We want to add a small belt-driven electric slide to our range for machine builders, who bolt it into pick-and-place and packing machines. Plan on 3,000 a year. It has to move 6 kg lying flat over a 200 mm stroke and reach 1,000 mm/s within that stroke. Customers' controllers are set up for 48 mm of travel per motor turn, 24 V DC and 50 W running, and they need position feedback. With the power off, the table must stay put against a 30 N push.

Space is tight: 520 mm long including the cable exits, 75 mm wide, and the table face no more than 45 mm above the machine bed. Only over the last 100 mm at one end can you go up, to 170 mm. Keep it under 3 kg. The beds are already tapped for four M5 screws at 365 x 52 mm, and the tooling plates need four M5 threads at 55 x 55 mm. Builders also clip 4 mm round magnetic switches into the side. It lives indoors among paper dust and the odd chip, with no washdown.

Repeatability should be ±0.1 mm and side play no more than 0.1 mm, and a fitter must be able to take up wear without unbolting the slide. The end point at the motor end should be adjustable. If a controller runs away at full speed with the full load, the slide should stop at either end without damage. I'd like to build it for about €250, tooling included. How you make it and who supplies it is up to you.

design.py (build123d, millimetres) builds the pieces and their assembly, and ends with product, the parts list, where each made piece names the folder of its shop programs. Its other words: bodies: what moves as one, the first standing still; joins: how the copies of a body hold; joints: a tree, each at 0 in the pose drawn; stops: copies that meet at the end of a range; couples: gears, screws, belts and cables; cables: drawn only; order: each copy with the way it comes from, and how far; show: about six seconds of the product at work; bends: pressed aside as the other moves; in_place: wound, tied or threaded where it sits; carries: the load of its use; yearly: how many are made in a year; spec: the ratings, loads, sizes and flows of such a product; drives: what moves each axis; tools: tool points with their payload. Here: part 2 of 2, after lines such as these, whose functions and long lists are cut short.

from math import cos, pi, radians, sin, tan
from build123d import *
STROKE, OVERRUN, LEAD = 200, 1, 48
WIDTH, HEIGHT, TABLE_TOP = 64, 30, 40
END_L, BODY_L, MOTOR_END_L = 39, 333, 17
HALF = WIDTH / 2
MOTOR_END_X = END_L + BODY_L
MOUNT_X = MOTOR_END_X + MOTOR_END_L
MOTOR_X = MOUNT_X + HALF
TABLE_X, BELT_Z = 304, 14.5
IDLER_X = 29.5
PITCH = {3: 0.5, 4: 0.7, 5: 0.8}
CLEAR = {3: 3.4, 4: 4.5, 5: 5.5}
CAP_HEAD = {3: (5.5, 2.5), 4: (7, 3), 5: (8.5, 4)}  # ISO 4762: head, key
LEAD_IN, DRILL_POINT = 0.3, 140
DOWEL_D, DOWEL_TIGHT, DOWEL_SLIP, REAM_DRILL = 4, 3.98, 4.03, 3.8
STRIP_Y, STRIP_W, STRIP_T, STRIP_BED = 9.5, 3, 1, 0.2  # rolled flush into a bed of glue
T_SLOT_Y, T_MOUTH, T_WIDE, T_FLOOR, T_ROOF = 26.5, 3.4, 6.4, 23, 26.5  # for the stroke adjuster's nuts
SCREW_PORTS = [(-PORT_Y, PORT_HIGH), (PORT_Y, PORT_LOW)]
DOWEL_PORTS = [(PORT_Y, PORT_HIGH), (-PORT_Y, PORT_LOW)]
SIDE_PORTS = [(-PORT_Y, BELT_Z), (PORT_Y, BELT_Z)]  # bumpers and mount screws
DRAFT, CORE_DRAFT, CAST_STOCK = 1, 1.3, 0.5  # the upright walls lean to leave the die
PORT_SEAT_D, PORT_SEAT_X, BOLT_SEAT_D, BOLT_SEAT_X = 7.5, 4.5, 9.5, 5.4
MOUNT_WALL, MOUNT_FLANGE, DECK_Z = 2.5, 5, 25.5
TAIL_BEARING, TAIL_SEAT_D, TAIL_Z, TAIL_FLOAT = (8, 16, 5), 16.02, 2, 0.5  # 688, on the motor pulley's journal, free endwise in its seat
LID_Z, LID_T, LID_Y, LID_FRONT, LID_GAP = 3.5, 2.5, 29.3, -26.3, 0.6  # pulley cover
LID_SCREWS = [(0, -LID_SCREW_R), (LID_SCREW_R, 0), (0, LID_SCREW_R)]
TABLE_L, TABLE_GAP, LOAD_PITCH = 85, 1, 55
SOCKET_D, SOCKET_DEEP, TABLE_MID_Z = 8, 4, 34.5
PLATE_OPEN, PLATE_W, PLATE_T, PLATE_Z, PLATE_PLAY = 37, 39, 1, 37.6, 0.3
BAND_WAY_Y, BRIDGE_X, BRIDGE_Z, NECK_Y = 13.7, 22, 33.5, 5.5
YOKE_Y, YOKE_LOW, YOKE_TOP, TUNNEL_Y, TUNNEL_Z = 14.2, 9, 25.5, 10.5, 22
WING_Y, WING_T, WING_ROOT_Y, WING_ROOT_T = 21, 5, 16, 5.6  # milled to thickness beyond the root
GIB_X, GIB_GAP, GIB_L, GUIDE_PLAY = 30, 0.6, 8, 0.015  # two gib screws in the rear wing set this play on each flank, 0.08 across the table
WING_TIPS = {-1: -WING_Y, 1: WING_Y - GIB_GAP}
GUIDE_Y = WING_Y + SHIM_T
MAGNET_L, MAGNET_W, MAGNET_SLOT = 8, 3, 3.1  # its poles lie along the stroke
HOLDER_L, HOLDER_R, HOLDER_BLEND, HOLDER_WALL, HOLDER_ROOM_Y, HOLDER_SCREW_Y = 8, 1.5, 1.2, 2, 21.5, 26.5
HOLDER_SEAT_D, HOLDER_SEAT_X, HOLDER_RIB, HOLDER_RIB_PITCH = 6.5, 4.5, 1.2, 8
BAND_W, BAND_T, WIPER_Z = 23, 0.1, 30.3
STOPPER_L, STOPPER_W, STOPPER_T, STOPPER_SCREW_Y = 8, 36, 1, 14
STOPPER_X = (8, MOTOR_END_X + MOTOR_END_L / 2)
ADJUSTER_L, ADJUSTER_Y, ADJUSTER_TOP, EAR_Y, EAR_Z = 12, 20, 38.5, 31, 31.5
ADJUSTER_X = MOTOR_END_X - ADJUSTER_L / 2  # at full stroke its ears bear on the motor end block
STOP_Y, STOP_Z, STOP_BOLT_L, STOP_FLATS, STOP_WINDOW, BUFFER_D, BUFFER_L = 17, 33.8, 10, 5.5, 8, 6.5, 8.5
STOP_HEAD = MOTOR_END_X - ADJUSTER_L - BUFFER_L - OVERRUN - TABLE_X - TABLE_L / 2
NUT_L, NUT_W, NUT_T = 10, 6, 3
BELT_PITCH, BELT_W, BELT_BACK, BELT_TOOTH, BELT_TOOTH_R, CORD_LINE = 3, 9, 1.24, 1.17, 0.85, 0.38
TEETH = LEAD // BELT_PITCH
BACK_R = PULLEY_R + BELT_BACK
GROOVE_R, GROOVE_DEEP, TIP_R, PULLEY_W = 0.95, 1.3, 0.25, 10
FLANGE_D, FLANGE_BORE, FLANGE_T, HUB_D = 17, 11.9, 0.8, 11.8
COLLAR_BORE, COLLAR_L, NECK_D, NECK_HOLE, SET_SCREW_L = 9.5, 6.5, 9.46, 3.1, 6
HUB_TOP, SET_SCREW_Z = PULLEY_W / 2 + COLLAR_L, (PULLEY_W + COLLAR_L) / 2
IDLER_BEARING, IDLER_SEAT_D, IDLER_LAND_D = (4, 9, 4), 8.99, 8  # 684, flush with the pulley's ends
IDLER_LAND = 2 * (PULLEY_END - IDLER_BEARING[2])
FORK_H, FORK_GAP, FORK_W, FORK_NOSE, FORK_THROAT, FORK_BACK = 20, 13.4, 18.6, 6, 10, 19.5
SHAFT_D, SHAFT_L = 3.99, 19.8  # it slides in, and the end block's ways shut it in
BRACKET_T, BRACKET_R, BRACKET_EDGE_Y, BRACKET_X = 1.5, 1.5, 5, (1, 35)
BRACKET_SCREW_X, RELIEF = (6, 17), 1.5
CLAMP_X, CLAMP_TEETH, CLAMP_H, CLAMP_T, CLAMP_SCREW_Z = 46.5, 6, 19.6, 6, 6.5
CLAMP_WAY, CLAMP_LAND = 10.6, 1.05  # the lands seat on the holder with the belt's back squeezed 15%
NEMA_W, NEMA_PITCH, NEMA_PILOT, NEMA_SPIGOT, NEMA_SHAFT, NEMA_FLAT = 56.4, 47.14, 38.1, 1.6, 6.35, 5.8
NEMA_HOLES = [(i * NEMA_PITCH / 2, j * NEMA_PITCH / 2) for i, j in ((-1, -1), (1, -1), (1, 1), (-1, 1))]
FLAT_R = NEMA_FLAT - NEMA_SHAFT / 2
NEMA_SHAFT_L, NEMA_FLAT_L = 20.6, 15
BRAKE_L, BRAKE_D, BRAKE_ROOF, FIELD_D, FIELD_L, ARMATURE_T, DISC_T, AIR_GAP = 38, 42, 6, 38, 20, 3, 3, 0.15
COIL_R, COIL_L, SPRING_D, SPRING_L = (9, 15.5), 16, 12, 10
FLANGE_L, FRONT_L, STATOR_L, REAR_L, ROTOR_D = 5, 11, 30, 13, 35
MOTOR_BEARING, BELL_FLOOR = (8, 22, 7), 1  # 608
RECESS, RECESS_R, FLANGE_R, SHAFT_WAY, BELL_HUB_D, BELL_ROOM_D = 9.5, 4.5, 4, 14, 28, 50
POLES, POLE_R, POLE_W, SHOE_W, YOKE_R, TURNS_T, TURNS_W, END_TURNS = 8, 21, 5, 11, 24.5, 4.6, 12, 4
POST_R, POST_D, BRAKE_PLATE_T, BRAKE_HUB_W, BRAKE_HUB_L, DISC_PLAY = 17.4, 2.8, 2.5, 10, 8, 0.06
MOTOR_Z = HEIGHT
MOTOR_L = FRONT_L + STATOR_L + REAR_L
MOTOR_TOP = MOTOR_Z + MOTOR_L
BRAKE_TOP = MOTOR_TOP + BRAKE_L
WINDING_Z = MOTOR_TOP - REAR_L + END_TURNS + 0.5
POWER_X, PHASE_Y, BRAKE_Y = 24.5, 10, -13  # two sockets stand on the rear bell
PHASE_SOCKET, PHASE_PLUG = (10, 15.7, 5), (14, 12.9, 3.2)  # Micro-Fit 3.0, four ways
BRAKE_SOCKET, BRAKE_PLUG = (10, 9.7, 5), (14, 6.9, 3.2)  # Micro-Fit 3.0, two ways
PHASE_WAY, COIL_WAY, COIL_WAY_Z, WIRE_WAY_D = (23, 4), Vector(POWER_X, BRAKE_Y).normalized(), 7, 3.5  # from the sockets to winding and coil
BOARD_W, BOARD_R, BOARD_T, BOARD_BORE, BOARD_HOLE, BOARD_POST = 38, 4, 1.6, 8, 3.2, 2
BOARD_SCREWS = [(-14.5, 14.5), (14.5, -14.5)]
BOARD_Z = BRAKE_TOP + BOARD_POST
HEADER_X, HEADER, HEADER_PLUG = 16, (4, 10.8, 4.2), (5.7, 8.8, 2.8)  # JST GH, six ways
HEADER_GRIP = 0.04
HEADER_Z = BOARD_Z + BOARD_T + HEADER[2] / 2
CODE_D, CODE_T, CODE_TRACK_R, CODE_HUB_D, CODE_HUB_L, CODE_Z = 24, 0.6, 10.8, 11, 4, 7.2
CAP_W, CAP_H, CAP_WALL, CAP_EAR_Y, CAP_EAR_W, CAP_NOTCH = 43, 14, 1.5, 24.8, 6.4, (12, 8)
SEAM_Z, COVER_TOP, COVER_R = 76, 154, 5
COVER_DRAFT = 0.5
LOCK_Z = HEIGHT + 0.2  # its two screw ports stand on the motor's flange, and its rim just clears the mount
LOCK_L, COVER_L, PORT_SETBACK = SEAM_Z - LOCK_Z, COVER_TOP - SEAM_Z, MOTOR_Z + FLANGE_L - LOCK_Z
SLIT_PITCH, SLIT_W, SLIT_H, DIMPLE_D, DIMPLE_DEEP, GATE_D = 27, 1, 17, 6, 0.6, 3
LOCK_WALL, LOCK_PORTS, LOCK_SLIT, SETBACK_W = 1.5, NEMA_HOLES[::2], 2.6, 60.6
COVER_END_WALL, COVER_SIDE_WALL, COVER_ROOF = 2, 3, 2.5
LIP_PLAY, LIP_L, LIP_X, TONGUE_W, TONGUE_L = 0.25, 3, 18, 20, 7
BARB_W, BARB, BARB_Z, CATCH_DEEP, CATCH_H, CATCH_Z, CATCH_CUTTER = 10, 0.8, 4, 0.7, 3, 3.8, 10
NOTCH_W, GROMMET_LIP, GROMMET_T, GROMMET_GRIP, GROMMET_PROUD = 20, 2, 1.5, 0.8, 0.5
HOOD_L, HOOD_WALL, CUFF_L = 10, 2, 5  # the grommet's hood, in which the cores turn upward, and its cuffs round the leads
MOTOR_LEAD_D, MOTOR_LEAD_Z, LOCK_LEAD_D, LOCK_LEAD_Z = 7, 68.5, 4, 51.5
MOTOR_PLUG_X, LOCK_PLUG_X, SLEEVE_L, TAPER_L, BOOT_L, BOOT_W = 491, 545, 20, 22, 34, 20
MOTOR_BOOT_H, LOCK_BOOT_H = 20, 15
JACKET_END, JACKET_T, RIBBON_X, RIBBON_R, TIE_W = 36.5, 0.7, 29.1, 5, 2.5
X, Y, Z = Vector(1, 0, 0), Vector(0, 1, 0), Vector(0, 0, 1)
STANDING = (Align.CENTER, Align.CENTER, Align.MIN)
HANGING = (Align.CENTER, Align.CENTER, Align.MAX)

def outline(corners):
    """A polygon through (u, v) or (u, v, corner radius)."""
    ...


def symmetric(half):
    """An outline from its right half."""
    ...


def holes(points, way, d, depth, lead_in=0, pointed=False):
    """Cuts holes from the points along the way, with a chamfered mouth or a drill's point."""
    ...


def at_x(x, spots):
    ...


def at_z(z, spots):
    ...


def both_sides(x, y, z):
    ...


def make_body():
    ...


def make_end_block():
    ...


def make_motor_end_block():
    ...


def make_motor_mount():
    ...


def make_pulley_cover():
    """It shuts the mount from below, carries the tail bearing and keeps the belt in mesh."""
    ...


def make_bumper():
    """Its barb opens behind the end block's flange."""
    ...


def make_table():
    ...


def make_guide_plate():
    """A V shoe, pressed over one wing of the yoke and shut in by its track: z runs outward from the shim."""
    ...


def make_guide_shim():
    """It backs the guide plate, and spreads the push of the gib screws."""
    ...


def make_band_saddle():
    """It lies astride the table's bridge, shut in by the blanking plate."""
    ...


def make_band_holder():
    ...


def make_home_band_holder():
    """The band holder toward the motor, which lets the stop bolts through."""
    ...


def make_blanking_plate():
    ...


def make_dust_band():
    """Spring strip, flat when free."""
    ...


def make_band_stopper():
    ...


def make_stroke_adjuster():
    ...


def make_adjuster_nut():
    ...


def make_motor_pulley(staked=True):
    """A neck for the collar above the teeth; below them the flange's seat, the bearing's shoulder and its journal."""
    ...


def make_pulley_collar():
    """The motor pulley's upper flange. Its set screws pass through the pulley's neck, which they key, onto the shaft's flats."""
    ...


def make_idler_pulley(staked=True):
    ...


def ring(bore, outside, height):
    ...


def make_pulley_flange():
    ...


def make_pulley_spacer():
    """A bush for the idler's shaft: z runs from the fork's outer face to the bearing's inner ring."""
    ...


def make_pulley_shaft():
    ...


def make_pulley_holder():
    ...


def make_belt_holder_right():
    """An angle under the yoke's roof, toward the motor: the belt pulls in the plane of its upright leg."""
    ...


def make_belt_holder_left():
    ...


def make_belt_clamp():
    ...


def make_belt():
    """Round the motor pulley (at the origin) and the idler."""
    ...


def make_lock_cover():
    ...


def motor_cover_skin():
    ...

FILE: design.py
def make_motor_cover():
    inner, fit = HALF - COVER_SIDE_WALL, HALF - LOCK_WALL - LIP_PLAY
    slit = symmetric([(SLIT_W / 2 + 0.2, 0), (SLIT_W / 2, SLIT_H, 0.4)])
    barb = outline([(fit, -BARB_Z), (fit + BARB, -BARB_Z), (fit + BARB, -BARB_Z - 0.5), (fit, 0.5 - TONGUE_L)])
    with BuildPart() as tongues:
        with BuildSketch():
            with Locations((0, fit)):
                Rectangle(TONGUE_W, fit - inner, align=(Align.CENTER, Align.MAX))
        with BuildSketch(Plane.XY.offset(-TONGUE_L)):
            with Locations((0, fit)):
                Rectangle(TONGUE_W - 1, fit - inner - 0.08, align=(Align.CENTER, Align.MAX))
        loft(ruled=True)
        extrude(Plane.YZ * barb, BARB_W / 2, both=True)
        mirror(about=Plane.XZ)
    with BuildPart() as cover:
        add(motor_cover_skin())
        with BuildSketch() as mouth:
            RectangleRounded(WIDTH - 2 * COVER_END_WALL, 2 * inner, COVER_R - COVER_END_WALL)
        extrude(amount=COVER_L - COVER_ROOF, taper=COVER_DRAFT, mode=Mode.SUBTRACT)
        fillet(cover.edges().filter_by_position(Axis.Z, COVER_L - COVER_ROOF - 0.01, COVER_L - COVER_ROOF + 0.01), 2)
        with BuildSketch():  # lips that centre it in the lock cover
            RectangleRounded(2 * fit, 2 * fit, COVER_R - LOCK_WALL - LIP_PLAY)
            Rectangle(2 * inner, WIDTH, mode=Mode.INTERSECT)
            Rectangle(2 * LIP_X, WIDTH, mode=Mode.SUBTRACT)
            add(mouth.sketch, mode=Mode.SUBTRACT)
        extrude(amount=-LIP_L)
        add(tongues.part)
        for x in (-SLIT_PITCH / 2, SLIT_PITCH / 2):
            extrude(Pos(x, 0) * (Plane.XZ * slit), WIDTH, both=True, mode=Mode.SUBTRACT)
    return cover.part


def make_grommet():
    """A hood with two lips, open toward the motor: x = 0 is the lock cover's outer face, z = 0 the lock lead."""
    top, back = SEAM_Z + GROMMET_PROUD - LOCK_LEAD_Z, -LOCK_WALL - GROMMET_T
    with BuildPart() as grommet:
        for x0, x1, wider, height, mode in ((back, HOOD_L, 0, top, Mode.ADD),
                                            (0, GROMMET_T, GROMMET_LIP, top, Mode.ADD),
                                            (back, -LOCK_WALL, GROMMET_LIP, top, Mode.ADD),
                                            (back, HOOD_L - HOOD_WALL, -HOOD_WALL, top - HOOD_WALL, Mode.SUBTRACT),
                                            (back, -LOCK_WALL, -HOOD_WALL, top, Mode.SUBTRACT)):
            with BuildSketch(Plane.YZ.offset(x0)):
                Circle(NOTCH_W / 2 + wider)
                Rectangle(NOTCH_W + 2 * wider, height, align=(Align.CENTER, Align.MIN))
            extrude(amount=x1 - x0, mode=mode)
        for d, z in ((LOCK_LEAD_D, 0), (MOTOR_LEAD_D, MOTOR_LEAD_Z - LOCK_LEAD_Z)):
            with Locations(Plane((HOOD_L, 0, z), z_dir=X)):
                Cone(d / 2 + HOOD_WALL, d / 2 + GROMMET_T, CUFF_L, align=STANDING)
            holes([(HOOD_L + CUFF_L, 0, z)], -X, d - GROMMET_GRIP, HOOD_WALL + CUFF_L)
    return grommet.part


# ---- Encoder
def make_encoder_board():
    with BuildPart() as board:
        with BuildSketch():
            RectangleRounded(BOARD_W, BOARD_W, BOARD_R)
        extrude(amount=BOARD_T)
        holes([(0, 0, 0)], Z, BOARD_BORE, BOARD_T)
        holes(at_z(0, BOARD_SCREWS), Z, BOARD_HOLE, BOARD_T)
    return board.part


def encoder_cap_skin():
    with BuildPart() as skin:
        with BuildSketch():
            RectangleRounded(CAP_W, CAP_W, BOARD_R + 2.5)
        extrude(amount=CAP_H, taper=DRAFT)
        fillet(skin.edges().group_by(Axis.Z)[-1], CAP_WALL + 0.8)
        with BuildSketch():  # ears
            SlotCenterToCenter(2 * CAP_EAR_Y, CAP_EAR_W, rotation=90)
        extrude(amount=CAP_WALL)
    return skin.part


def make_encoder_cap():
    notch = symmetric([(CAP_NOTCH[0] / 2 + 0.5, 0), (CAP_NOTCH[0] / 2, CAP_NOTCH[1], 1)])
    with BuildPart() as cap:
        add(encoder_cap_skin())
        with BuildSketch():
            RectangleRounded(CAP_W - 2 * CAP_WALL, CAP_W - 2 * CAP_WALL, BOARD_R + 1)
        extrude(amount=CAP_H - CAP_WALL, taper=DRAFT, mode=Mode.SUBTRACT)
        fillet(cap.edges().filter_by_position(Axis.Z, CAP_H - CAP_WALL - 0.01, CAP_H - CAP_WALL + 0.01), 0.8)
        extrude(Plane.YZ * notch, CAP_W, mode=Mode.SUBTRACT)
        holes(both_sides(0, CAP_EAR_Y, 0), Z, CLEAR[3], CAP_WALL)
    return cap.part


def make_inner_plug(socket_size, size, grip=HEADER_GRIP):
    """From the socket's floor along x, with a key on top."""
    length, width, height = size
    with BuildPart() as plug:
        with BuildSketch(Plane.YZ.offset(1 - socket_size[0] / 2)):
            Rectangle(width + grip, height)
            with Locations((0, height / 2)):
                Rectangle(width / 3, 0.6)
        extrude(amount=length)
    return plug.part


def make_inner_socket(size, plug_size):
    with BuildPart() as socket:
        Box(*size)
        add(make_inner_plug(size, plug_size, grip=0), mode=Mode.SUBTRACT)
    return socket.part


def make_code_wheel():
    with BuildPart() as wheel:
        Cylinder(CODE_D / 2, CODE_T, align=STANDING)
        Cylinder(CODE_HUB_D / 2, CODE_HUB_L, align=STANDING)
        holes([(0, 0, 0)], Z, NEMA_SHAFT, CODE_HUB_L, LEAD_IN)
    return wheel.part


# ---- Stepper motor (bought): z = 0 is its flange
def motor_section():
    """The square frame, with its corners recessed over the fixing holes."""
    with BuildSketch() as section:
        Rectangle(NEMA_W, NEMA_W)
        with GridLocations(NEMA_W, NEMA_W, 2, 2):
            RectangleRounded(2 * RECESS, 2 * RECESS, RECESS_R, mode=Mode.SUBTRACT)
    return section.sketch


def make_front_bell():
    with BuildPart() as bell:
        with BuildSketch():
            RectangleRounded(NEMA_W, NEMA_W, FLANGE_R)
        extrude(amount=FLANGE_L)
        extrude(motor_section(), FRONT_L)
        Cylinder(NEMA_PILOT / 2, NEMA_SPIGOT, align=HANGING)
        add(Pos(0, 0, FLANGE_L) * ring(BELL_HUB_D, BELL_ROOM_D, FRONT_L), mode=Mode.SUBTRACT)
        holes([(0, 0, BELL_FLOOR)], Z, MOTOR_BEARING[1], FRONT_L)
        holes([(0, 0, -NEMA_SPIGOT)], Z, SHAFT_WAY, FRONT_L)
        holes(at_z(0, NEMA_HOLES), Z, CLEAR[4], FLANGE_L)
    return bell.part


def make_stator():
    frame = motor_section()
    with BuildPart() as stator:
        with BuildSketch():
            add(frame)
            Circle(YOKE_R, mode=Mode.SUBTRACT)
            with PolarLocations(POLE_R, POLES):  # poles and their shoes
                Rectangle(2 * TURNS_T, POLE_W)
            with PolarLocations(POLE_R - TURNS_T / 2, POLES):
                Rectangle(TURNS_T, SHOE_W, align=(Align.MAX, Align.CENTER))
            Circle(ROTOR_D / 2 + AIR_GAP, mode=Mode.SUBTRACT)
        extrude(amount=STATOR_L)
    return stator.part


def make_winding():
    """Eight coils on their connecting ring."""
    with BuildPart() as winding:
        with Locations((0, 0, STATOR_L / 2)):
            with PolarLocations(POLE_R, POLES):
                Box(TURNS_T, TURNS_W, STATOR_L + 2 * END_TURNS)
                Box(TURNS_T, POLE_W, STATOR_L, mode=Mode.SUBTRACT)
        add(Pos(0, 0, STATOR_L + END_TURNS) * ring(2 * POLE_R - 3, 2 * POLE_R + 5, 1))
    return winding.part


def make_rear_bell():
    with BuildPart() as bell:
        extrude(motor_section(), REAR_L)
        add(ring(BELL_HUB_D, BELL_ROOM_D, END_TURNS + 2), mode=Mode.SUBTRACT)
        holes([(0, 0, 0)], Z, MOTOR_BEARING[1], REAR_L - BELL_FLOOR)
        holes([(0, 0, 0)], Z, SHAFT_WAY, REAR_L)
        holes(at_z(0, [PHASE_WAY]), Z, WIRE_WAY_D, REAR_L)
    return bell.part


def make_rotor():
    tip, top, journal = -NEMA_SHAFT_L, MOTOR_L + BRAKE_L + CODE_Z + CODE_HUB_L, MOTOR_BEARING[0] / 2
    inside, shaft = BELL_FLOOR + MOTOR_BEARING[2], NEMA_SHAFT / 2
    profile = outline([(0, tip), (shaft - LEAD_IN, tip), (shaft, tip + LEAD_IN), (shaft, 0), (journal, 0), (journal, inside),
                       (5.5, inside), (5.5, FRONT_L + 1), (ROTOR_D / 2, FRONT_L + 1), (ROTOR_D / 2, FRONT_L + STATOR_L - 1),
                       (5.5, FRONT_L + STATOR_L - 1), (5.5, MOTOR_L - inside), (journal, MOTOR_L - inside), (journal, MOTOR_L),
                       (shaft, MOTOR_L), (shaft, top - LEAD_IN), (shaft - LEAD_IN, top), (0, top)])
    with BuildPart() as rotor:
        revolve(Plane.XZ * profile, Axis.Z)
        with Locations((FLAT_R + 4, 0, tip), (0, FLAT_R + 4, tip)):  # two flats for the set screws
            Box(8, 8, NEMA_FLAT_L, align=STANDING, mode=Mode.SUBTRACT)
    return rotor.part


# ---- The motor's power-off brake, drawn released: z = 0 is the rear bell's face, to which it comes fixed
def make_brake_housing():
    """Its roof carries the encoder."""
    frame = motor_section()
    with BuildPart() as housing:
        Cylinder(BRAKE_D / 2, BRAKE_L, align=STANDING)
        with BuildSketch(Plane.XY.offset(BRAKE_L)):
            add(frame)
            Rectangle(CAP_W, NEMA_W, mode=Mode.INTERSECT)
        extrude(amount=-BRAKE_ROOF)
        with Locations(*at_z(BRAKE_L, BOARD_SCREWS)):
            Cylinder(3, BOARD_POST, align=STANDING)
        holes([(0, 0, 0)], Z, FIELD_D, BRAKE_L - BRAKE_ROOF)
        holes([(0, 0, 0)], Z, BOARD_BORE, BRAKE_L)
        holes([(0, 0, COIL_WAY_Z)], COIL_WAY, WIRE_WAY_D, BRAKE_D)
        holes(ROOF_THREADS, -Z, 3, BRAKE_ROOF)
    return housing.part


def make_brake_field():
    with BuildPart() as field:
        add(ring(8, FIELD_D, FIELD_L))
        add(Pos(0, 0, FIELD_L - COIL_L) * ring(2 * COIL_R[0], 2 * COIL_R[1], COIL_L), mode=Mode.SUBTRACT)
        holes([(0, 0, FIELD_L)], -Z, SPRING_D + 0.5, SPRING_L)
        holes([COIL_WAY * (COIL_R[0] + 1) + Z * COIL_WAY_Z], COIL_WAY, WIRE_WAY_D, BRAKE_D)
    return field.part


def make_brake_armature():
    with BuildPart() as armature:
        add(ring(9, FIELD_D - 1, ARMATURE_T))
        with PolarLocations(POST_R, 3):
            Cylinder(POST_D / 2 + AIR_GAP, ARMATURE_T, align=STANDING, mode=Mode.SUBTRACT)
    return armature.part


def make_brake_plate():
    """The fixed friction face, on three posts that keep the armature from turning."""
    gap = ARMATURE_T + DISC_T + 2 * AIR_GAP
    with BuildPart() as plate:
        add(Pos(0, 0, gap) * ring(BRAKE_HUB_W + 6, FIELD_D - 0.2, BRAKE_PLATE_T))
        with PolarLocations(POST_R, 3):
            Cylinder(POST_D / 2, gap, align=STANDING)
    return plate.part


def make_brake_hub():
    """A square, fast on the shaft."""
    with BuildPart() as hub:
        with BuildSketch():
            RectangleRounded(BRAKE_HUB_W, BRAKE_HUB_W, 1)
            Circle(NEMA_SHAFT / 2, mode=Mode.SUBTRACT)
        extrude(amount=BRAKE_HUB_L)
    return hub.part


def make_brake_disc():
    """It floats on the hub, so that the armature can press it onto the plate."""
    with BuildPart() as disc:
        with BuildSketch():
            Circle(COIL_R[1] - 0.5)
            RectangleRounded(BRAKE_HUB_W + DISC_PLAY, BRAKE_HUB_W + DISC_PLAY, 1, mode=Mode.SUBTRACT)
        extrude(amount=DISC_T)
    return disc.part


# ---- Other bought parts
def make_plug(lead_d, height, columns, rows):
    """A keyed plug under its boot, from the sleeve along x."""
    sleeve_r, box_x = lead_d / 2 + 1.5, SLEEVE_L + TAPER_L
    with BuildPart() as plug:
        with BuildSketch(Plane.YZ.offset(SLEEVE_L)):
            RectangleRounded(2 * sleeve_r, 2 * sleeve_r, sleeve_r - 0.2)
        with BuildSketch(Plane.YZ.offset(box_x)):
            RectangleRounded(BOOT_W, height, 1)
        loft(ruled=True)
        extrude(plug.faces().sort_by(Axis.X)[0], SLEEVE_L)
        extrude(plug.faces().sort_by(Axis.X)[-1], BOOT_L)
        with BuildSketch(Plane.YZ.offset(box_x + BOOT_L)):
            Rectangle(BOOT_W - 3, height - 3)
        extrude(amount=-16, mode=Mode.SUBTRACT)
        with BuildSketch(Plane.YZ.offset(box_x + BOOT_L - 16)):  # contact housing with its key
            Rectangle(2.5 * columns + 2, 2.5 * rows + 2)
            with Locations((0, 1.25 * rows + 1)):
                Rectangle(2, 3)
            with GridLocations(2.5, 2.5, columns, rows):
                Rectangle(1.4, 1.4, mode=Mode.SUBTRACT)
        extrude(amount=10)
        holes([(0, 0, 0)], X, lead_d, SLEEVE_L)
    return plug.part


def make_lead(lead_d, plug_x):
    """The jacket round a lead's cores, from inside the grommet's hood into the plug's sleeve."""
    return ring(lead_d - 2 * JACKET_T, lead_d, plug_x + SLEEVE_L - MOTOR_X - JACKET_END)


def make_cable_tie(lead_d):
    with BuildPart() as tie:
        add(ring(lead_d, lead_d + 2, TIE_W))
        with Locations((lead_d / 2 + 2, 0)):
            Box(3, 4, TIE_W, align=STANDING)
    return tie.part


def make_magnet_strip():
    with BuildPart() as strip:
        Box(BODY_L - 1, STRIP_W, STRIP_T, align=HANGING)
    return strip.part


def make_switch_magnet():
    with BuildPart() as magnet:
        Box(MAGNET_L, MAGNET_W, MAGNET_W, align=HANGING)
    return magnet.part


def make_pin(d, length):
    with BuildPart() as pin:
        Cylinder(d / 2, length, align=STANDING)
        chamfer(pin.edges().filter_by(GeomType.CIRCLE), d / 10)
    return pin.part


def hex_socket(z, key, depth):
    with BuildSketch(Plane.XY.offset(z)) as socket:
        RegularPolygon(key / 2, 6, major_radius=False)
    extrude(socket.sketch, -depth, mode=Mode.SUBTRACT)


def make_cap_screw(d, length):
    head, key = CAP_HEAD[d]
    with BuildPart() as screw:
        Cylinder(head / 2, d, align=STANDING)
        Cylinder(d / 2, length, align=HANGING)
        chamfer([screw.edges().sort_by(Axis.Z)[k] for k in (0, -1)], d / 10)
        hex_socket(d, key, 0.55 * d)
    return screw.part


def make_button_screw(length):
    """ISO 7380, M3."""
    with BuildPart() as screw:
        with BuildSketch(Plane.XZ):
            with BuildLine():
                Polyline((1.2, 1.65), (0, 1.65), (0, -length), (1.2, -length), (1.5, 0.3 - length), (1.5, 0), (2.85, 0), (2.85, 0.25))
                RadiusArc((2.85, 0.25), (1.2, 1.65), -3)
            make_face()
        revolve(axis=Axis.Z)
        hex_socket(1.65, 2, 1.1)
    return screw.part


def make_set_screw(d, length):
    with BuildPart() as screw:
        Cylinder(d / 2, length, align=HANGING)
        chamfer(screw.edges().sort_by(Axis.Z)[0], 0.12 * d)
        hex_socket(0, d / 2, 0.4 * d)
    return screw.part


def make_stop_bolt():
    with BuildPart() as bolt:
        with BuildSketch():
            RegularPolygon(STOP_FLATS / 2, 6, major_radius=False)
        extrude(amount=STOP_HEAD)
        Cylinder(2, STOP_BOLT_L, align=HANGING)
    return bolt.part


def make_stop_buffer():
    """Urethane, cast onto the stop bolt's head."""
    with BuildPart() as buffer:
        Cylinder(BUFFER_D / 2, BUFFER_L, align=STANDING)
        fillet(buffer.edges().sort_by(Axis.Z)[-1], 0.5)
    return buffer.part


def make_bearing(bore, outside, width):
    """Inner and outer ring."""
    middle = bore + 0.32 * (outside - bore)
    return ring(bore, middle, width), ring(middle + 0.1, outside, width)


ROOF_THREADS = at_z(BRAKE_L + BOARD_POST, BOARD_SCREWS) + both_sides(0, CAP_EAR_Y, BRAKE_L)


def facing(point, way):
    """The place of a round piece whose z axis points along the way."""
    return Plane(point, x_dir=X if abs(way.X) < 0.5 else -Z, z_dir=way).location


def on_motor(z, x=0, y=0):
    return Location((MOTOR_X + x, y, z))


if __name__ == "__main__":
    table_end, idler = TABLE_L / 2, Location((IDLER_X, 0, BELT_Z))
    armature_z, adjuster_face = MOTOR_TOP + FIELD_L, ADJUSTER_X - ADJUSTER_L / 2
    tie_x = MOTOR_X + HALF + HOOD_L - HOOD_WALL - TIE_W
    phase_socket = on_motor(MOTOR_TOP + PHASE_SOCKET[0] / 2, POWER_X, PHASE_Y) * Rot(0, -90, 0)
    brake_socket = on_motor(MOTOR_TOP + BRAKE_SOCKET[0] / 2, POWER_X, BRAKE_Y) * Rot(0, -90, 0)
    flange_zs = (-PULLEY_W / 2 - FLANGE_T, PULLEY_W / 2)
    idler_zs = (-IDLER_LAND / 2 - IDLER_BEARING[2], IDLER_LAND / 2)
    rotor_zs = (MOTOR_Z + BELL_FLOOR, MOTOR_TOP - BELL_FLOOR - MOTOR_BEARING[2])
    strip, bumper, guide = make_magnet_strip(), make_bumper(), make_guide_plate()
    stopper, clamp, flange, spacer = make_band_stopper(), make_belt_clamp(), make_pulley_flange(), make_pulley_spacer()
    magnet, short_dowel, long_dowel = make_switch_magnet(), make_pin(DOWEL_D, 10), make_pin(DOWEL_D, 24)
    shim, gib_screw = make_guide_shim(), make_set_screw(3, GIB_L)
    slot_nut, stop_bolt, stop_buffer = make_adjuster_nut(), make_stop_bolt(), make_stop_buffer()
    m3x8, m3x12 = (make_cap_screw(3, length) for length in (8, 12))
    m4x8, m4x12, m4x20, m4x45, m4x55 = (make_cap_screw(4, length) for length in (8, 12, 20, 45, 55))
    m5x12, button, set_screw = make_cap_screw(5, 12), make_button_screw(6), make_set_screw(3, SET_SCREW_L)
    idler_inner, idler_outer = make_bearing(*IDLER_BEARING)
    tail_inner, tail_outer = make_bearing(*TAIL_BEARING)
    rotor_inner, rotor_outer = make_bearing(*MOTOR_BEARING)
    assembly = Compound(children=[
        Location((END_L, 0, 0)) * make_body(),  # Body-1
        *[Location(p) * strip for p in both_sides(END_L + BODY_L / 2, STRIP_Y, HEIGHT)],  # Magnet strip
        Location((0, 0, 0)) * make_end_block(),  # End block-1
        *[facing(p, -X) * m4x45 for p in at_x(PORT_SEAT_X, SCREW_PORTS)],  # End block screw
        *[facing(p, X) * short_dowel for p in at_x(END_L - 5, DOWEL_PORTS)],  # Short dowel
        *[facing(p, X) * bumper for p in at_x(END_L, SIDE_PORTS)],  # Bumper
        Location((MOTOR_END_X, 0, 0)) * make_motor_end_block(),  # Motor end block-1
        *[facing(p, X) * m4x20 for p in at_x(MOUNT_X - PORT_SEAT_X, SCREW_PORTS)],  # Motor end screw
        *[facing(p, X) * long_dowel for p in at_x(MOTOR_END_X - 4, DOWEL_PORTS)],  # Long dowel
        on_motor(0) * make_motor_mount(),  # Motor mount-1
        *[facing(p, X) * m5x12 for p in at_x(MOUNT_X + MOUNT_FLANGE, SIDE_PORTS)],  # Mount screw
        on_motor(TAIL_Z) * tail_inner,  # Tail bearing inner-1
        on_motor(TAIL_Z) * tail_outer,  # Tail bearing outer-1
        on_motor(0) * make_pulley_cover(),  # Pulley cover-1
        *[facing((MOTOR_X + x, y, LID_Z), -Z) * m3x8 for x, y in LID_SCREWS],  # Pulley cover screw

        Location((TABLE_X, 0, 0)) * make_table(),  # Table-1
        *[facing((TABLE_X, s * GUIDE_Y, BELT_Z), s * Y) * guide for s in (-1, 1)],  # Guide plate
        *[facing((TABLE_X, s * WING_Y, BELT_Z), s * Y) * shim for s in (-1, 1)],  # Guide shim
        *[facing((TABLE_X + x, WING_Y, BELT_Z), Y) * gib_screw for x in (-GIB_X, GIB_X)],  # Gib screw
        *[facing((TABLE_X, tip, BELT_Z), s * Y) * magnet for s, tip in WING_TIPS.items()],  # Switch magnet
        Location((TABLE_X, 0, BRIDGE_Z)) * make_band_saddle(),  # Band saddle-1
        Location((TABLE_X, 0, PLATE_Z)) * make_blanking_plate(),  # Blanking plate-1
        Location((TABLE_X - table_end, 0, 0), 180) * make_band_holder(),  # Band holder-1
        Location((TABLE_X + table_end, 0, 0)) * make_home_band_holder(),  # Home band holder-1
        *[facing(p, s * X) * m3x12 for s in (-1, 1) for p in both_sides(TABLE_X + s * (table_end + HOLDER_SEAT_X), HOLDER_SCREW_Y, TABLE_MID_Z)],  # Band holder screw
        Location((TABLE_X, 0, BELT_Z)) * make_belt_holder_left(),  # Belt holder left-1
        Location((TABLE_X, 0, BELT_Z)) * make_belt_holder_right(),  # Belt holder right-1
        *[facing((TABLE_X + s * x, 0, TUNNEL_Z - BRACKET_T), -Z) * m4x8 for s in (-1, 1) for x in BRACKET_SCREW_X],  # Belt holder screw
        *[Location((TABLE_X + s * CLAMP_X, CLAMP_LAND - BACK_R, BELT_Z)) * clamp for s in (-1, 1)],  # Belt clamp
        *[facing((TABLE_X + s * CLAMP_X, -BACK_R - BRACKET_T, BELT_Z + t * CLAMP_SCREW_Z), -Y) * m3x8 for s in (-1, 1) for t in (-1, 1)],  # Belt clamp screw
        on_motor(BELT_Z - BELT_W / 2) * make_belt(),  # Belt-1

        idler * make_pulley_holder(),  # Pulley holder-1
        idler * Pos(0, 0, -SHAFT_L / 2) * make_pulley_shaft(),  # Pulley shaft-1
        *[idler * facing((0, 0, s * FORK_H / 2), -s * Z) * spacer for s in (-1, 1)],  # Pulley spacer
        *[idler * Pos(0, 0, z) * idler_inner for z in idler_zs],  # Idler bearing inner
        *[idler * Pos(0, 0, z) * idler_outer for z in idler_zs],  # Idler bearing outer
        idler * Rot(0, 0, 180 / TEETH) * make_idler_pulley(),  # Idler pulley-1
        facing((BOLT_SEAT_X, 0, BELT_Z), -X) * m5x12,  # Tension bolt-1
        on_motor(BELT_Z) * make_motor_pulley(),  # Motor pulley-1
        on_motor(BELT_Z + PULLEY_W / 2) * make_pulley_collar(),  # Pulley collar-1
        *[idler * Pos(0, 0, z) * flange for z in flange_zs],  # Pulley flange
        on_motor(BELT_Z + flange_zs[0]) * flange,  # Pulley flange-3
        *[on_motor(BELT_Z + SET_SCREW_Z) * facing(way * (FLAT_R + SET_SCREW_L), way) * set_screw for way in (X, Y)],  # Pulley set screw

        Location((TABLE_X, 0, HEIGHT)) * make_dust_band(),  # Dust band-1
        *[Location((x, 0, HEIGHT + BAND_T)) * stopper for x in STOPPER_X],  # Band stopper
        *[Location(p) * button for x in STOPPER_X for p in both_sides(x, STOPPER_SCREW_Y, HEIGHT + BAND_T + STOPPER_T)],  # Band stopper screw
        Location((ADJUSTER_X, 0, 0)) * make_stroke_adjuster(),  # Stroke adjuster-1
        *[Location(p) * m3x8 for p in both_sides(ADJUSTER_X, T_SLOT_Y, EAR_Z)],  # Adjuster screw
        *[Location(p) * slot_nut for p in both_sides(ADJUSTER_X, T_SLOT_Y, T_ROOF - NUT_T / 2)],  # Adjuster nut
        *[facing(p, -X) * stop_bolt for p in both_sides(adjuster_face, STOP_Y, STOP_Z)],  # Stop bolt
        *[facing(p, -X) * stop_buffer for p in both_sides(adjuster_face - STOP_HEAD, STOP_Y, STOP_Z)],  # Stop buffer

        on_motor(MOTOR_TOP) * make_brake_housing(),  # Brake housing-1
        on_motor(MOTOR_TOP) * make_brake_field(),  # Brake field-1
        on_motor(armature_z - COIL_L) * ring(2 * COIL_R[0], 2 * COIL_R[1], COIL_L - 1),  # Brake coil-1
        on_motor(armature_z - SPRING_L) * ring(SPRING_D - 2.4, SPRING_D, SPRING_L),  # Brake spring-1
        on_motor(armature_z) * make_brake_armature(),  # Brake armature-1
        on_motor(armature_z) * make_brake_plate(),  # Brake plate-1
        on_motor(armature_z + ARMATURE_T + AIR_GAP) * make_brake_disc(),  # Brake disc-1
        on_motor(armature_z + ARMATURE_T + 3 * AIR_GAP) * make_brake_hub(),  # Brake hub-1
        on_motor(MOTOR_Z) * make_front_bell(),  # Motor front bell-1
        on_motor(MOTOR_Z + FRONT_L) * make_stator(),  # Motor stator-1
        on_motor(MOTOR_Z + FRONT_L) * make_winding(),  # Motor winding-1
        on_motor(MOTOR_TOP - REAR_L) * make_rear_bell(),  # Motor rear bell-1
        on_motor(MOTOR_Z) * make_rotor(),  # Motor rotor-1
        *[on_motor(z) * rotor_inner for z in rotor_zs],  # Rotor bearing inner
        *[on_motor(z) * rotor_outer for z in rotor_zs],  # Rotor bearing outer
        *[on_motor(MOTOR_Z + FLANGE_L, x, y) * m4x12 for x, y in NEMA_HOLES[1::2]],  # Motor screw
        phase_socket * make_inner_socket(PHASE_SOCKET, PHASE_PLUG),  # Phase socket-1
        phase_socket * make_inner_plug(PHASE_SOCKET, PHASE_PLUG),  # Phase plug-1
        brake_socket * make_inner_socket(BRAKE_SOCKET, BRAKE_PLUG),  # Brake socket-1
        brake_socket * make_inner_plug(BRAKE_SOCKET, BRAKE_PLUG),  # Brake plug-1
        on_motor(BOARD_Z) * make_encoder_board(),  # Encoder board-1
        *[on_motor(BOARD_Z + BOARD_T, x, y) * button for x, y in BOARD_SCREWS],  # Board screw
        on_motor(HEADER_Z, HEADER_X) * make_inner_socket(HEADER, HEADER_PLUG),  # Encoder socket-1
        on_motor(HEADER_Z, HEADER_X) * make_inner_plug(HEADER, HEADER_PLUG),  # Encoder plug-1
        on_motor(BRAKE_TOP + CODE_Z) * make_code_wheel(),  # Code wheel-1
        on_motor(BRAKE_TOP) * make_encoder_cap(),  # Encoder cap-1
        *[on_motor(BRAKE_TOP + CAP_WALL, 0, y) * button for y in (-CAP_EAR_Y, CAP_EAR_Y)],  # Cap screw

        on_motor(LOCK_Z) * make_lock_cover(),  # Lock cover-1
        *[on_motor(SEAM_Z, x, y) * m4x55 for x, y in LOCK_PORTS],  # Lock cover screw
        on_motor(SEAM_Z) * make_motor_cover(),  # Motor cover-1
        on_motor(LOCK_LEAD_Z, HALF) * make_grommet(),  # Grommet-1
        facing((tie_x, 0, MOTOR_LEAD_Z), X) * make_cable_tie(MOTOR_LEAD_D),  # Motor lead tie-1
        facing((tie_x, 0, LOCK_LEAD_Z), X) * make_cable_tie(LOCK_LEAD_D),  # Lock lead tie-1
        facing((MOTOR_X + JACKET_END, 0, MOTOR_LEAD_Z), X) * make_lead(MOTOR_LEAD_D, MOTOR_PLUG_X),  # Motor lead-1
        facing((MOTOR_X + JACKET_END, 0, LOCK_LEAD_Z), X) * make_lead(LOCK_LEAD_D, LOCK_PLUG_X),  # Lock lead-1
        Location((MOTOR_PLUG_X, 0, MOTOR_LEAD_Z)) * make_plug(MOTOR_LEAD_D, MOTOR_BOOT_H, 4, 3),  # Motor plug-1
        Location((LOCK_PLUG_X, 0, LOCK_LEAD_Z)) * make_plug(LOCK_LEAD_D, LOCK_BOOT_H, 2, 1),  # Lock plug-1
    ])


def copies(name, *numbers):
    return [f"{name}-{n}" for n in numbers]


def made(name, material, finish, **more):
    return {name: {"folder": name.lower().replace(" ", "_"), "material": material, "finish": finish, **more}}


def put(names, way, travel):
    return {"put": names, "from": list(way), "travel": travel}


def wire(d, finish, points):
    """A cable through points that are given from the motor's axis."""
    return {"d": d, "finish": finish, "through": [["frame", [MOTOR_X + x, y, z], list(way)] for (x, y, z), way in points]}

def from_lead(plug_x, z, y, lane):
    """From an outer plug along its lead, round in the grommet's hood, and up its lane beside the motor."""
    return [((plug_x + SLEEVE_L - MOTOR_X, y, z), -X), ((JACKET_END, y, z), -X), ((RIBBON_X, (y + lane) / 2, z + RIBBON_R), (0, (lane - y) / 12, 1)),
            ((RIBBON_X, lane, z + 3 * RIBBON_R), Z), ((RIBBON_X, lane, MOTOR_TOP + RIBBON_R), Z)]


def into_plug(lane, y):
    """Over the top, and down into a plug on the rear bell."""
    top, x = MOTOR_TOP + PHASE_PLUG[0], RIBBON_X - 0.5
    over = Vector(POWER_X - x, y - lane)
    return [((x, lane, top + RIBBON_R), Z), (((x + POWER_X) / 2, (lane + y) / 2, top + RIBBON_R + over.length / 2), over.normalized()),
            ((POWER_X, y, top + RIBBON_R), -Z), ((POWER_X, y, top), -Z)]


MOTOR = "two-phase hybrid stepper motor NEMA 23, 24 V 3 A, 1.1 N m, shaft 6.35 x 20.6, with power-off brake 0.28 N m, sockets and encoder shaft"
LOCK_CORES = [(-0.65, "red plastic"), (0.65, "black plastic")]
STOP_BOLT = "stop bolt M4 x 10 with urethane buffer 6.5 x 8.5, Shore A 95"
MOTOR_LEAD, LOCK_LEAD = "motor cable with 12-way keyed plug and boot, 3 A", "lock cable with 2-way keyed plug and boot, 1 A"
PROFILE, CASTING, ANODISED, PAINT, RESIN = "aluminium 6063-T6", "aluminium A380", "#dcdade anodised aluminium", "#77757a paint", "#e2e0e4 plastic"
MOTOR_PARTS = ["Motor front bell-1", "Motor stator-1", "Motor winding-1", "Motor rear bell-1", "Motor rotor-1", "Phase socket-1",
               *copies("Rotor bearing inner", 1, 2), *copies("Rotor bearing outer", 1, 2),
               *[f"Brake {part}-1" for part in ("housing", "field", "coil", "spring", "armature", "plate", "disc", "hub", "socket")]]

product = {
    "name": "Belt-driven electric slide, size 25, 200 mm stroke, with lock",
    "yearly": 3000,
    "pieces": {
        **made("Body", PROFILE, ANODISED),
        **made("End block", CASTING, PAINT),
        **made("Motor end block", CASTING, PAINT),
        **made("Motor mount", CASTING, PAINT),
        **made("Pulley cover", CASTING, PAINT),
        **made("Bumper", "TPU", "black plastic"),
        **made("Table", PROFILE, ANODISED),
        **made("Guide plate", "acetal (POM)", "white plastic"),
        **made("Guide shim", "stainless steel 304", "stainless steel"),
        **made("Band saddle", "acetal (POM)", "white plastic"),
        **made("Band holder", "acetal (POM)", RESIN),
        **made("Home band holder", "acetal (POM)", RESIN),
        **made("Blanking plate", "aluminium 5052-H32", ANODISED),
        **made("Belt holder left", "steel DC01", "zinc steel"),
        **made("Belt holder right", "steel DC01", "zinc steel"),
        **made("Belt clamp", PROFILE, "aluminium"),
        **made("Pulley holder", PROFILE, "aluminium"),
        **made("Pulley shaft", "stainless steel 420", "stainless steel"),
        **made("Pulley spacer", "brass C360", "brass"),
        **made("Idler pulley", PROFILE, ANODISED, set=True),
        **made("Motor pulley", PROFILE, ANODISED, set=True),
        **made("Pulley collar", "free-cutting steel 11SMnPb30", "zinc steel"),
        **made("Pulley flange", "aluminium 5052-H32", "aluminium"),
        **made("Dust band", "stainless spring steel 301", "stainless steel", flexible=True),
        **made("Band stopper", "stainless spring steel 301", "stainless steel"),
        **made("Stroke adjuster", "aluminium 6061-T6", ANODISED),
        **made("Adjuster nut", "steel C45", "zinc steel"),
        **made("Encoder board", "FR4", "green"),
        **made("Encoder cap", "PC-ABS", "black plastic"),
        **made("Lock cover", PROFILE, ANODISED),
        **made("Motor cover", "PC-ABS", RESIN),
        **made("Grommet", "rubber CR", "black rubber"),
        "Belt": {"bought": "open-ended timing belt HTD 3M, 9 wide, cut to 252 teeth", "material": "rubber CR", "finish": "black rubber", "grams": 17},
        "Magnet strip": {"bought": "rubber magnet strip 3 x 1", "material": "rubber", "finish": "black rubber", "grams": 3.6},
        "Switch magnet": {"bought": "NdFeB block magnet 8 x 3 x 3, magnetised along its length", "material": "steel", "finish": "chrome", "grams": 0.5},
        "Motor front bell": {"bought": MOTOR, "material": "aluminium", "finish": "aluminium", "grams": 48},
        "Motor stator": {"bought": MOTOR, "material": "steel", "finish": "black paint", "grams": 270},
        "Motor winding": {"bought": MOTOR, "material": "copper", "finish": "copper", "grams": 75},
        "Motor rear bell": {"bought": MOTOR, "material": "aluminium", "finish": "aluminium", "grams": 65},
        "Motor rotor": {"bought": MOTOR, "material": "steel", "finish": "steel", "grams": 232},
        "Rotor bearing inner": {"bought": MOTOR, "material": "steel", "finish": "steel", "grams": 4},
        "Rotor bearing outer": {"bought": MOTOR, "material": "steel", "finish": "steel", "grams": 8},
        "Brake housing": {"bought": MOTOR, "material": "aluminium", "finish": "aluminium", "grams": 58,
                          "threads": [{"male": False, "d": 3, "pitch": PITCH[3], "from": [x, y, z], "to": [x, y, z - BRAKE_ROOF]} for x, y, z in ROOF_THREADS]},
        "Brake field": {"bought": MOTOR, "material": "steel", "finish": "zinc steel", "grams": 101},
        "Brake coil": {"bought": MOTOR, "material": "copper", "finish": "copper", "grams": 50},
        "Brake spring": {"bought": MOTOR, "material": "steel", "finish": "steel", "grams": 2},
        "Brake armature": {"bought": MOTOR, "material": "steel", "finish": "zinc steel", "grams": 23},
        "Brake plate": {"bought": MOTOR, "material": "steel", "finish": "zinc steel", "grams": 19},
        "Brake disc": {"bought": MOTOR, "material": "steel", "finish": "blackened steel", "grams": 9},
        "Brake hub": {"bought": MOTOR, "material": "steel", "finish": "steel", "grams": 4},
        "Phase socket": {"bought": MOTOR, "material": "PA6", "finish": "black plastic", "grams": 1},
        "Brake socket": {"bought": MOTOR, "material": "PA6", "finish": "black plastic", "grams": 0.6},
        "Phase plug": {"bought": "Micro-Fit 3.0 keyed plug 43645-0400, 5 A", "material": "PA6", "finish": "black plastic", "grams": 0.8},
        "Brake plug": {"bought": "Micro-Fit 3.0 keyed plug 43645-0200, 5 A", "material": "PA6", "finish": "black plastic", "grams": 0.4},
        "Encoder socket": {"bought": "JST GH socket SM06B-GHS-TB, 1 A", "material": "PA6", "finish": "white plastic", "grams": 0.3},
        "Encoder plug": {"bought": "JST GH keyed plug GHR-06V-S, 1 A", "material": "PA6", "finish": "white plastic", "grams": 0.2},
        "Code wheel": {"bought": "reflective code wheel, 200 lines, press-on hub for 6.35", "material": "aluminium", "finish": "chrome", "grams": 2},
        "Motor lead": {"bought": MOTOR_LEAD, "material": "PVC", "finish": "black plastic", "grams": 6},
        "Lock lead": {"bought": LOCK_LEAD, "material": "PVC", "finish": "black plastic", "grams": 3},
        "Motor plug": {"bought": MOTOR_LEAD, "material": "PVC", "finish": "black plastic", "grams": 20},
        "Lock plug": {"bought": LOCK_LEAD, "material": "PVC", "finish": "black plastic", "grams": 12},
        "Motor lead tie": {"bought": "cable tie 2.5 x 100", "material": "PA6", "finish": "white plastic", "grams": 0.2},
        "Lock lead tie": {"bought": "cable tie 2.5 x 80", "material": "PA6", "finish": "white plastic", "grams": 0.2},
        "Idler bearing inner": {"bought": "BEARING 684"},
        "Idler bearing outer": {"bought": "BEARING 684"},
        "Tail bearing inner": {"bought": "BEARING 688"},
        "Tail bearing outer": {"bought": "BEARING 688"},
        "Short dowel": {"bought": "ISO2338 4x10"},
        "Long dowel": {"bought": "ISO2338 4x24"},
        # Screws on the table, the pulley and the motor have a nylon locking patch (DIN 267-28)
        "End block screw": {"bought": "ISO4762 M4x45"},
        "Motor end screw": {"bought": "ISO4762 M4x20"},
        "Mount screw": {"bought": "ISO4762 M5x12"},
        "Tension bolt": {"bought": "ISO4762 M5x12", "finish": "zinc steel"},  # sets 80 N a strand, over the drive's peak; the same patch keeps it set
        "Motor screw": {"bought": "ISO4762 M4x12"},
        "Pulley cover screw": {"bought": "ISO4762 M3x8"},
        "Band holder screw": {"bought": "ISO4762 M3x12", "finish": "zinc steel"},
        "Belt holder screw": {"bought": "ISO4762 M4x8"},
        "Belt clamp screw": {"bought": "ISO4762 M3x8"},
        "Adjuster screw": {"bought": "ISO4762 M3x8", "finish": "zinc steel"},
        "Lock cover screw": {"bought": "ISO4762 M4x55"},
        "Band stopper screw": {"bought": "ISO7380 M3x6", "finish": "zinc steel"},
        "Board screw": {"bought": "ISO7380 M3x6"},
        "Cap screw": {"bought": "ISO7380 M3x6"},
        "Pulley set screw": {"bought": "ISO4026 M3x6"},
        "Gib screw": {"bought": "ISO4026 M3x8"},
        "Stop bolt": {"bought": STOP_BOLT, "material": "steel", "finish": "zinc steel", "grams": 1.8,
                      "threads": [{"male": True, "d": 4, "pitch": PITCH[4], "from": [0, 0, 0], "to": [0, 0, -STOP_BOLT_L]}]},
        "Stop buffer": {"bought": STOP_BOLT, "material": "TPU", "finish": "black plastic", "grams": 0.3},
    },
    "bodies": {
        "frame": ["Body-1"],
        "table": ["Table-1", "Band saddle-1", "Blanking plate-1", "Band holder-1", "Home band holder-1", "Belt holder left-1", "Belt holder right-1",
                  *[copy for name in ("Guide plate", "Guide shim", "Gib screw", "Switch magnet", "Belt clamp") for copy in copies(name, 1, 2)],
                  *[copy for name in ("Band holder screw", "Belt holder screw", "Belt clamp screw") for copy in copies(name, 1, 2, 3, 4)]],
        "rotor": ["Motor rotor-1", "Motor pulley-1", "Pulley collar-1", "Pulley flange-3", "Brake hub-1", "Brake disc-1", "Code wheel-1",
                  "Tail bearing inner-1", *copies("Rotor bearing inner", 1, 2), *copies("Pulley set screw", 1, 2)],
        "idler": ["Idler pulley-1", *copies("Pulley flange", 1, 2), *copies("Idler bearing outer", 1, 2)],
    },
    "joins": [
        *[[f"Magnet strip-{n}", "Body-1", "glue"] for n in (1, 2)],
        *[["Dust band-1", f"Magnet strip-{n}", "magnet"] for n in (1, 2)],
        *[[f"Short dowel-{n}", "End block-1", "press"] for n in (1, 2)],
        *[[f"Long dowel-{n}", "Motor end block-1", "press"] for n in (1, 2)],
        *[[f"Bumper-{n}", "End block-1", "press"] for n in (1, 2)],
        *[[f"Switch magnet-{n}", "Table-1", "glue"] for n in (1, 2)],
        *[[f"Guide plate-{n}", "Table-1", "press"] for n in (1, 2)],
        *[[f"Pulley spacer-{n}", "Pulley holder-1", "press"] for n in (1, 2)],
        *[[f"Idler bearing outer-{n}", "Idler pulley-1", "press"] for n in (1, 2)],
        *[["Idler pulley-1", f"Pulley flange-{n}", "stake"] for n in (1, 2)],
        ["Motor pulley-1", "Pulley flange-3", "stake"],
        ["Pulley collar-1", "Motor pulley-1", "glue"],  # retaining compound
        ["Tail bearing inner-1", "Motor pulley-1", "press"],
        ["Code wheel-1", "Motor rotor-1", "press"],
        ["Encoder socket-1", "Encoder board-1", "solder"],
        *[[f"{name} plug-1", f"{name} socket-1", "press"] for name in ("Encoder", "Phase", "Brake")],  # each latches
        ["Motor cover-1", "Lock cover-1", "snap"],
        *[[f"{name} lead-1", "Grommet-1", "press"] for name in ("Motor", "Lock")],
        *[[f"{name} lead tie-1", f"{name} lead-1", "tie"] for name in ("Motor", "Lock")],
    ],
    "joints": [
        {"name": "stroke", "type": "slide", "on": "frame", "moves": "table", "at": [TABLE_X, 0, BELT_Z], "axis": [-1, 0, 0], "range": [-OVERRUN, STROKE + OVERRUN]},
        {"name": "motor", "type": "hinge", "on": "frame", "moves": "rotor", "at": [MOTOR_X, 0, BELT_Z], "axis": [0, 0, 1]},
        {"name": "idler", "type": "hinge", "on": "frame", "moves": "idler", "at": [IDLER_X, 0, BELT_Z], "axis": [0, 0, 1]},
    ],
    "stops": [
        {"joint": "stroke", "at": -OVERRUN, "between": ["Table-1", "Stop buffer-1"]},
        {"joint": "stroke", "at": STROKE + OVERRUN, "between": ["Guide plate-1", "Bumper-1"]},
    ],
    "couples": [
        {"follows": "motor", "drive": "stroke", "ratio": -360 / LEAD, "between": ["Motor pulley-1", "Belt clamp-2"], "belt": "Belt-1"},
        {"follows": "idler", "drive": "motor", "between": ["Idler pulley-1", "Motor pulley-1"], "belt": "Belt-1"},
    ],
    # The saddle lifts the band over the table's bridge, and the holders press it down again.
    "bends": [["Dust band-1", copy] for copy in ("Band saddle-1", "Band holder-1", "Home band holder-1")],
    # 0.28 N m running and 0.55 N m at peak, on a pitch radius of 7.64. With 6 kg, friction takes 16 N, and the rest gives 8 m/s2.
    "drives": [{"joint": "stroke", "by": ["Motor stator-1", "Motor rotor-1"], "rated": 36, "peak": 72, "speed": 1000, "brake": True}],
    "tools": [{"on": "Table-1", "at": [TABLE_X, 0, TABLE_TOP], "payload_kg": 6}],
    "carries": [{"on": ["Table-1"], "newtons": 59}],
    # All rails come from the separate controller, which limits their current and takes 24 V DC, 50 W running and 125 W at peak.
    #   Motor: 24 V chopper, 3 A a phase; motor plug, 7 mm lead, phase ribbon (4 x AWG 22), phase plug and socket, winding.
    #   Encoder: 5 V, 0.1 A; motor plug, 7 mm lead, encoder ribbon (6 x AWG 28), J1; A and B return as RS-422 pairs.
    #   Brake: 24 V, 0.21 A from the lock output; lock plug, 4 mm lead (2 x AWG 24), brake plug and socket, coil.
    #   Stop: a relay at the controller's stop input cuts motor and lock power, and the spring closes the brake.
    # Motor and brake lose an estimated 15 W, most of it through the motor's flange into mount, body and machine bed.
    "cables": [
        wire(1.3, "red plastic", from_lead(MOTOR_PLUG_X, MOTOR_LEAD_Z, 1.5, 3) + into_plug(3, PHASE_Y + 1.5)),
        wire(1.3, "red plastic", [((*PHASE_WAY, MOTOR_TOP), -Z), ((*PHASE_WAY, WINDING_Z), -Z)]),
        *[wire(1.2, finish, from_lead(LOCK_PLUG_X, LOCK_LEAD_Z, y, y - 6.5) + into_plug(y - 6.5, BRAKE_Y + 2 * y)) for y, finish in LOCK_CORES],
        *[wire(1.2, finish, [(COIL_WAY * r + Z * (MOTOR_TOP + COIL_WAY_Z + z), -COIL_WAY) for r in (POWER_X + 1, COIL_R[1])]) for z, finish in LOCK_CORES],
        wire(0.9, "grey plastic", from_lead(MOTOR_PLUG_X, MOTOR_LEAD_Z, -1.5, -2.5) + [
            ((RIBBON_X - 0.3, 0, HEADER_Z - RIBBON_R), Z), ((RIBBON_X - RIBBON_R, 0, HEADER_Z), -X), ((BOARD_W / 2, 0, HEADER_Z), -X)]),
    ],
    "order": [
        {"group": "idler wheel", "steps": [
            {"put": ["Idler pulley-1"]},
            put(["Pulley flange-1"], -Z, 10), put(["Pulley flange-2"], Z, 10),
            put(["Idler bearing inner-1", "Idler bearing outer-1"], -Z, 12), put(["Idler bearing inner-2", "Idler bearing outer-2"], Z, 12)]},
        {"group": "idler unit", "steps": [  # the fork lies on its side
            {"put": ["Pulley holder-1"]}, put(["Pulley spacer-1"], -Z, 10), put(["Pulley spacer-2"], Z, 10),
            put(["@idler wheel"], X, 25), put(["Pulley shaft-1"], Z, 25),
            {"put": ["Belt-1"], "in_place": "threaded"}]},  # round the idler; both ends are still free
        {"group": "end block", "steps": [
            {"put": ["End block-1"]}, put(copies("Short dowel", 1, 2), X, 12),
            put(["@idler unit"], X, 40), put(["Tension bolt-1"], -X, 25),  # the bolt is started three turns while the fork's nose stands out and is held
            put(copies("Bumper", 1, 2), X, 12)]},
        {"group": "carriage", "steps": [
            {"put": ["Table-1"]},
            put(["Belt holder left-1", "Belt holder right-1"], -Z, 30), put(copies("Belt holder screw", 1, 2, 3, 4), -Z, 30),
            {"put": copies("Belt clamp", 1, 2), "path": [[0, 3, 0], [0, 0, -30]]},
            put(copies("Belt clamp screw", 1, 2, 3, 4), -Y, 35),  # left three turns open
            put(["Switch magnet-1"], -Y, 20), put(["Switch magnet-2"], Y, 20), put(copies("Gib screw", 1, 2), Y, 25),
            put(["Guide shim-1"], -Y, 20), put(["Guide plate-1"], -Y, 25),
            put(["Guide shim-2"], Y, 20), put(["Guide plate-2"], Y, 25),
            put(["Band saddle-1"], Z, 15),
            put(["Home band holder-1"], X, 30), put(copies("Band holder screw", 3, 4), X, 30)]},
        {"group": "motor end block", "steps": [{"put": ["Motor end block-1"]}, put(copies("Long dowel", 1, 2), X, 30)]},
        {"group": "drive pulley", "steps": [
            {"put": ["Motor pulley-1"]}, put(["Pulley flange-3"], -Z, 12), put(["Tail bearing inner-1", "Tail bearing outer-1"], -Z, 12),
            put(["Pulley collar-1"], Z, 15)]},
        {"group": "motor", "steps": [
            {"put": MOTOR_PARTS}, put(["@drive pulley"], -Z, 25),  # against a 4 mm gauge between collar and flange
            put(["Pulley set screw-1"], X, 30), put(["Pulley set screw-2"], Y, 30)]},
        {"group": "board", "steps": [{"put": ["Encoder board-1"]}, put(["Encoder socket-1"], Z, 10)]},
        {"group": "leads", "steps": [  # their crimped contacts pass the grommet, and then click into the three inner plugs
            {"put": ["Grommet-1"]}, put(["Motor lead-1", "Motor plug-1"], X, 15), put(["Lock lead-1", "Lock plug-1"], X, 15),
            {"put": ["Motor lead tie-1", "Lock lead tie-1"], "in_place": "tied"}]},
        {"group": "adjuster", "steps": [{"put": ["Stroke adjuster-1"]}, *[put([f"Stop bolt-{n}", f"Stop buffer-{n}"], -X, 20) for n in (1, 2)]]},
        {"put": ["Body-1"]},
        put(copies("Magnet strip", 1, 2), Z, 10),
        put(copies("Adjuster nut", 1, 2), X, 20),
        put(["@end block"], -X, 60), put(copies("End block screw", 1, 2), -X, 55),  # the strands drop in through the body's slot
        # The carriage goes into greased tracks with its gib screws backed off. Each belt end is clamped while its clamp stands before the body's mouth.
        put(["@carriage"], X, 140), put(["@adjuster"], X, 30),
        put(["@motor end block"], X, 70), put(copies("Motor end screw", 1, 2), X, 70), put(copies("Adjuster screw", 1, 2), Z, 20),
        put(["Motor mount-1"], X, 50), put(copies("Mount screw", 1, 2), X, 80),
        put(["@motor"], Z, 40), put(copies("Motor screw", 1, 2), Z, 110),  # the belt's loop lies pushed back, clear of the pulley
        # With the idler 5 forward, the loop is laid over the pulley through the mount's open underside and drawn snug.
        # The cover finds its place on the tail bearing and is screwed down there; then the belt is tensioned to 77 Hz on its return strand.
        put(["Pulley cover-1"], -Z, 25), put(copies("Pulley cover screw", 1, 2, 3), -Z, 20),
        put(["Lock cover-1"], Z, 110), put(copies("Lock cover screw", 1, 2), Z, 120),
        put(["@leads"], Z, 100),
        put(["@board"], Z, 20), put(copies("Board screw", 1, 2), Z, 20), put(["Code wheel-1"], Z, 15),
        put(["Phase plug-1", "Brake plug-1"], Z, 55), put(["Encoder plug-1"], X, 20),
        put(["Encoder cap-1"], Z, 20), put(copies("Cap screw", 1, 2), Z, 25),
        {"put": ["Dust band-1"], "in_place": "threaded"},
        put(["Blanking plate-1"], -X, 95),
        put(["Band holder-1"], Z, 20), put(copies("Band holder screw", 1, 2), -X, 20),
        put(copies("Band stopper", 1, 2), Z, 15), put(copies("Band stopper screw", 1, 2, 3, 4), Z, 15),
        put(["Motor cover-1"], Z, 90),
    ],
    "show": [
        {"move": {"stroke": STROKE}, "seconds": 1.4}, {"move": {"stroke": 130}, "seconds": 0.8}, {"move": {"stroke": 60}, "seconds": 0.8},
        {"move": {"stroke": STROKE}, "seconds": 1.2}, {"move": {"stroke": 0}, "seconds": 1.8},
    ],
    "spec": {"grams": 2500, "volts": 24, "watts": 50, "mates": [["Motor mount-1", "NEMA 23"], ["Table-1", "M5"]],
             "work": [{"drive": "motor", "by": "motor", "out": "stroke", "newtons": 36, "rated": 550}],  # the motor's peak torque
             "loads": [{"on": "Belt clamp-2", "newtons": 144, "way": [1, 0, 0]},  # the stalled motor's pull
                       {"on": "Idler pulley-1", "newtons": 288, "way": [1, 0, 0]},  # that pull in both strands
                       *[{"on": f"Stop bolt-{n}", "newtons": 1450, "way": [1, 0, 0]} for n in (1, 2)]]},  # an overrun at 1000 mm/s with 6 kg
}
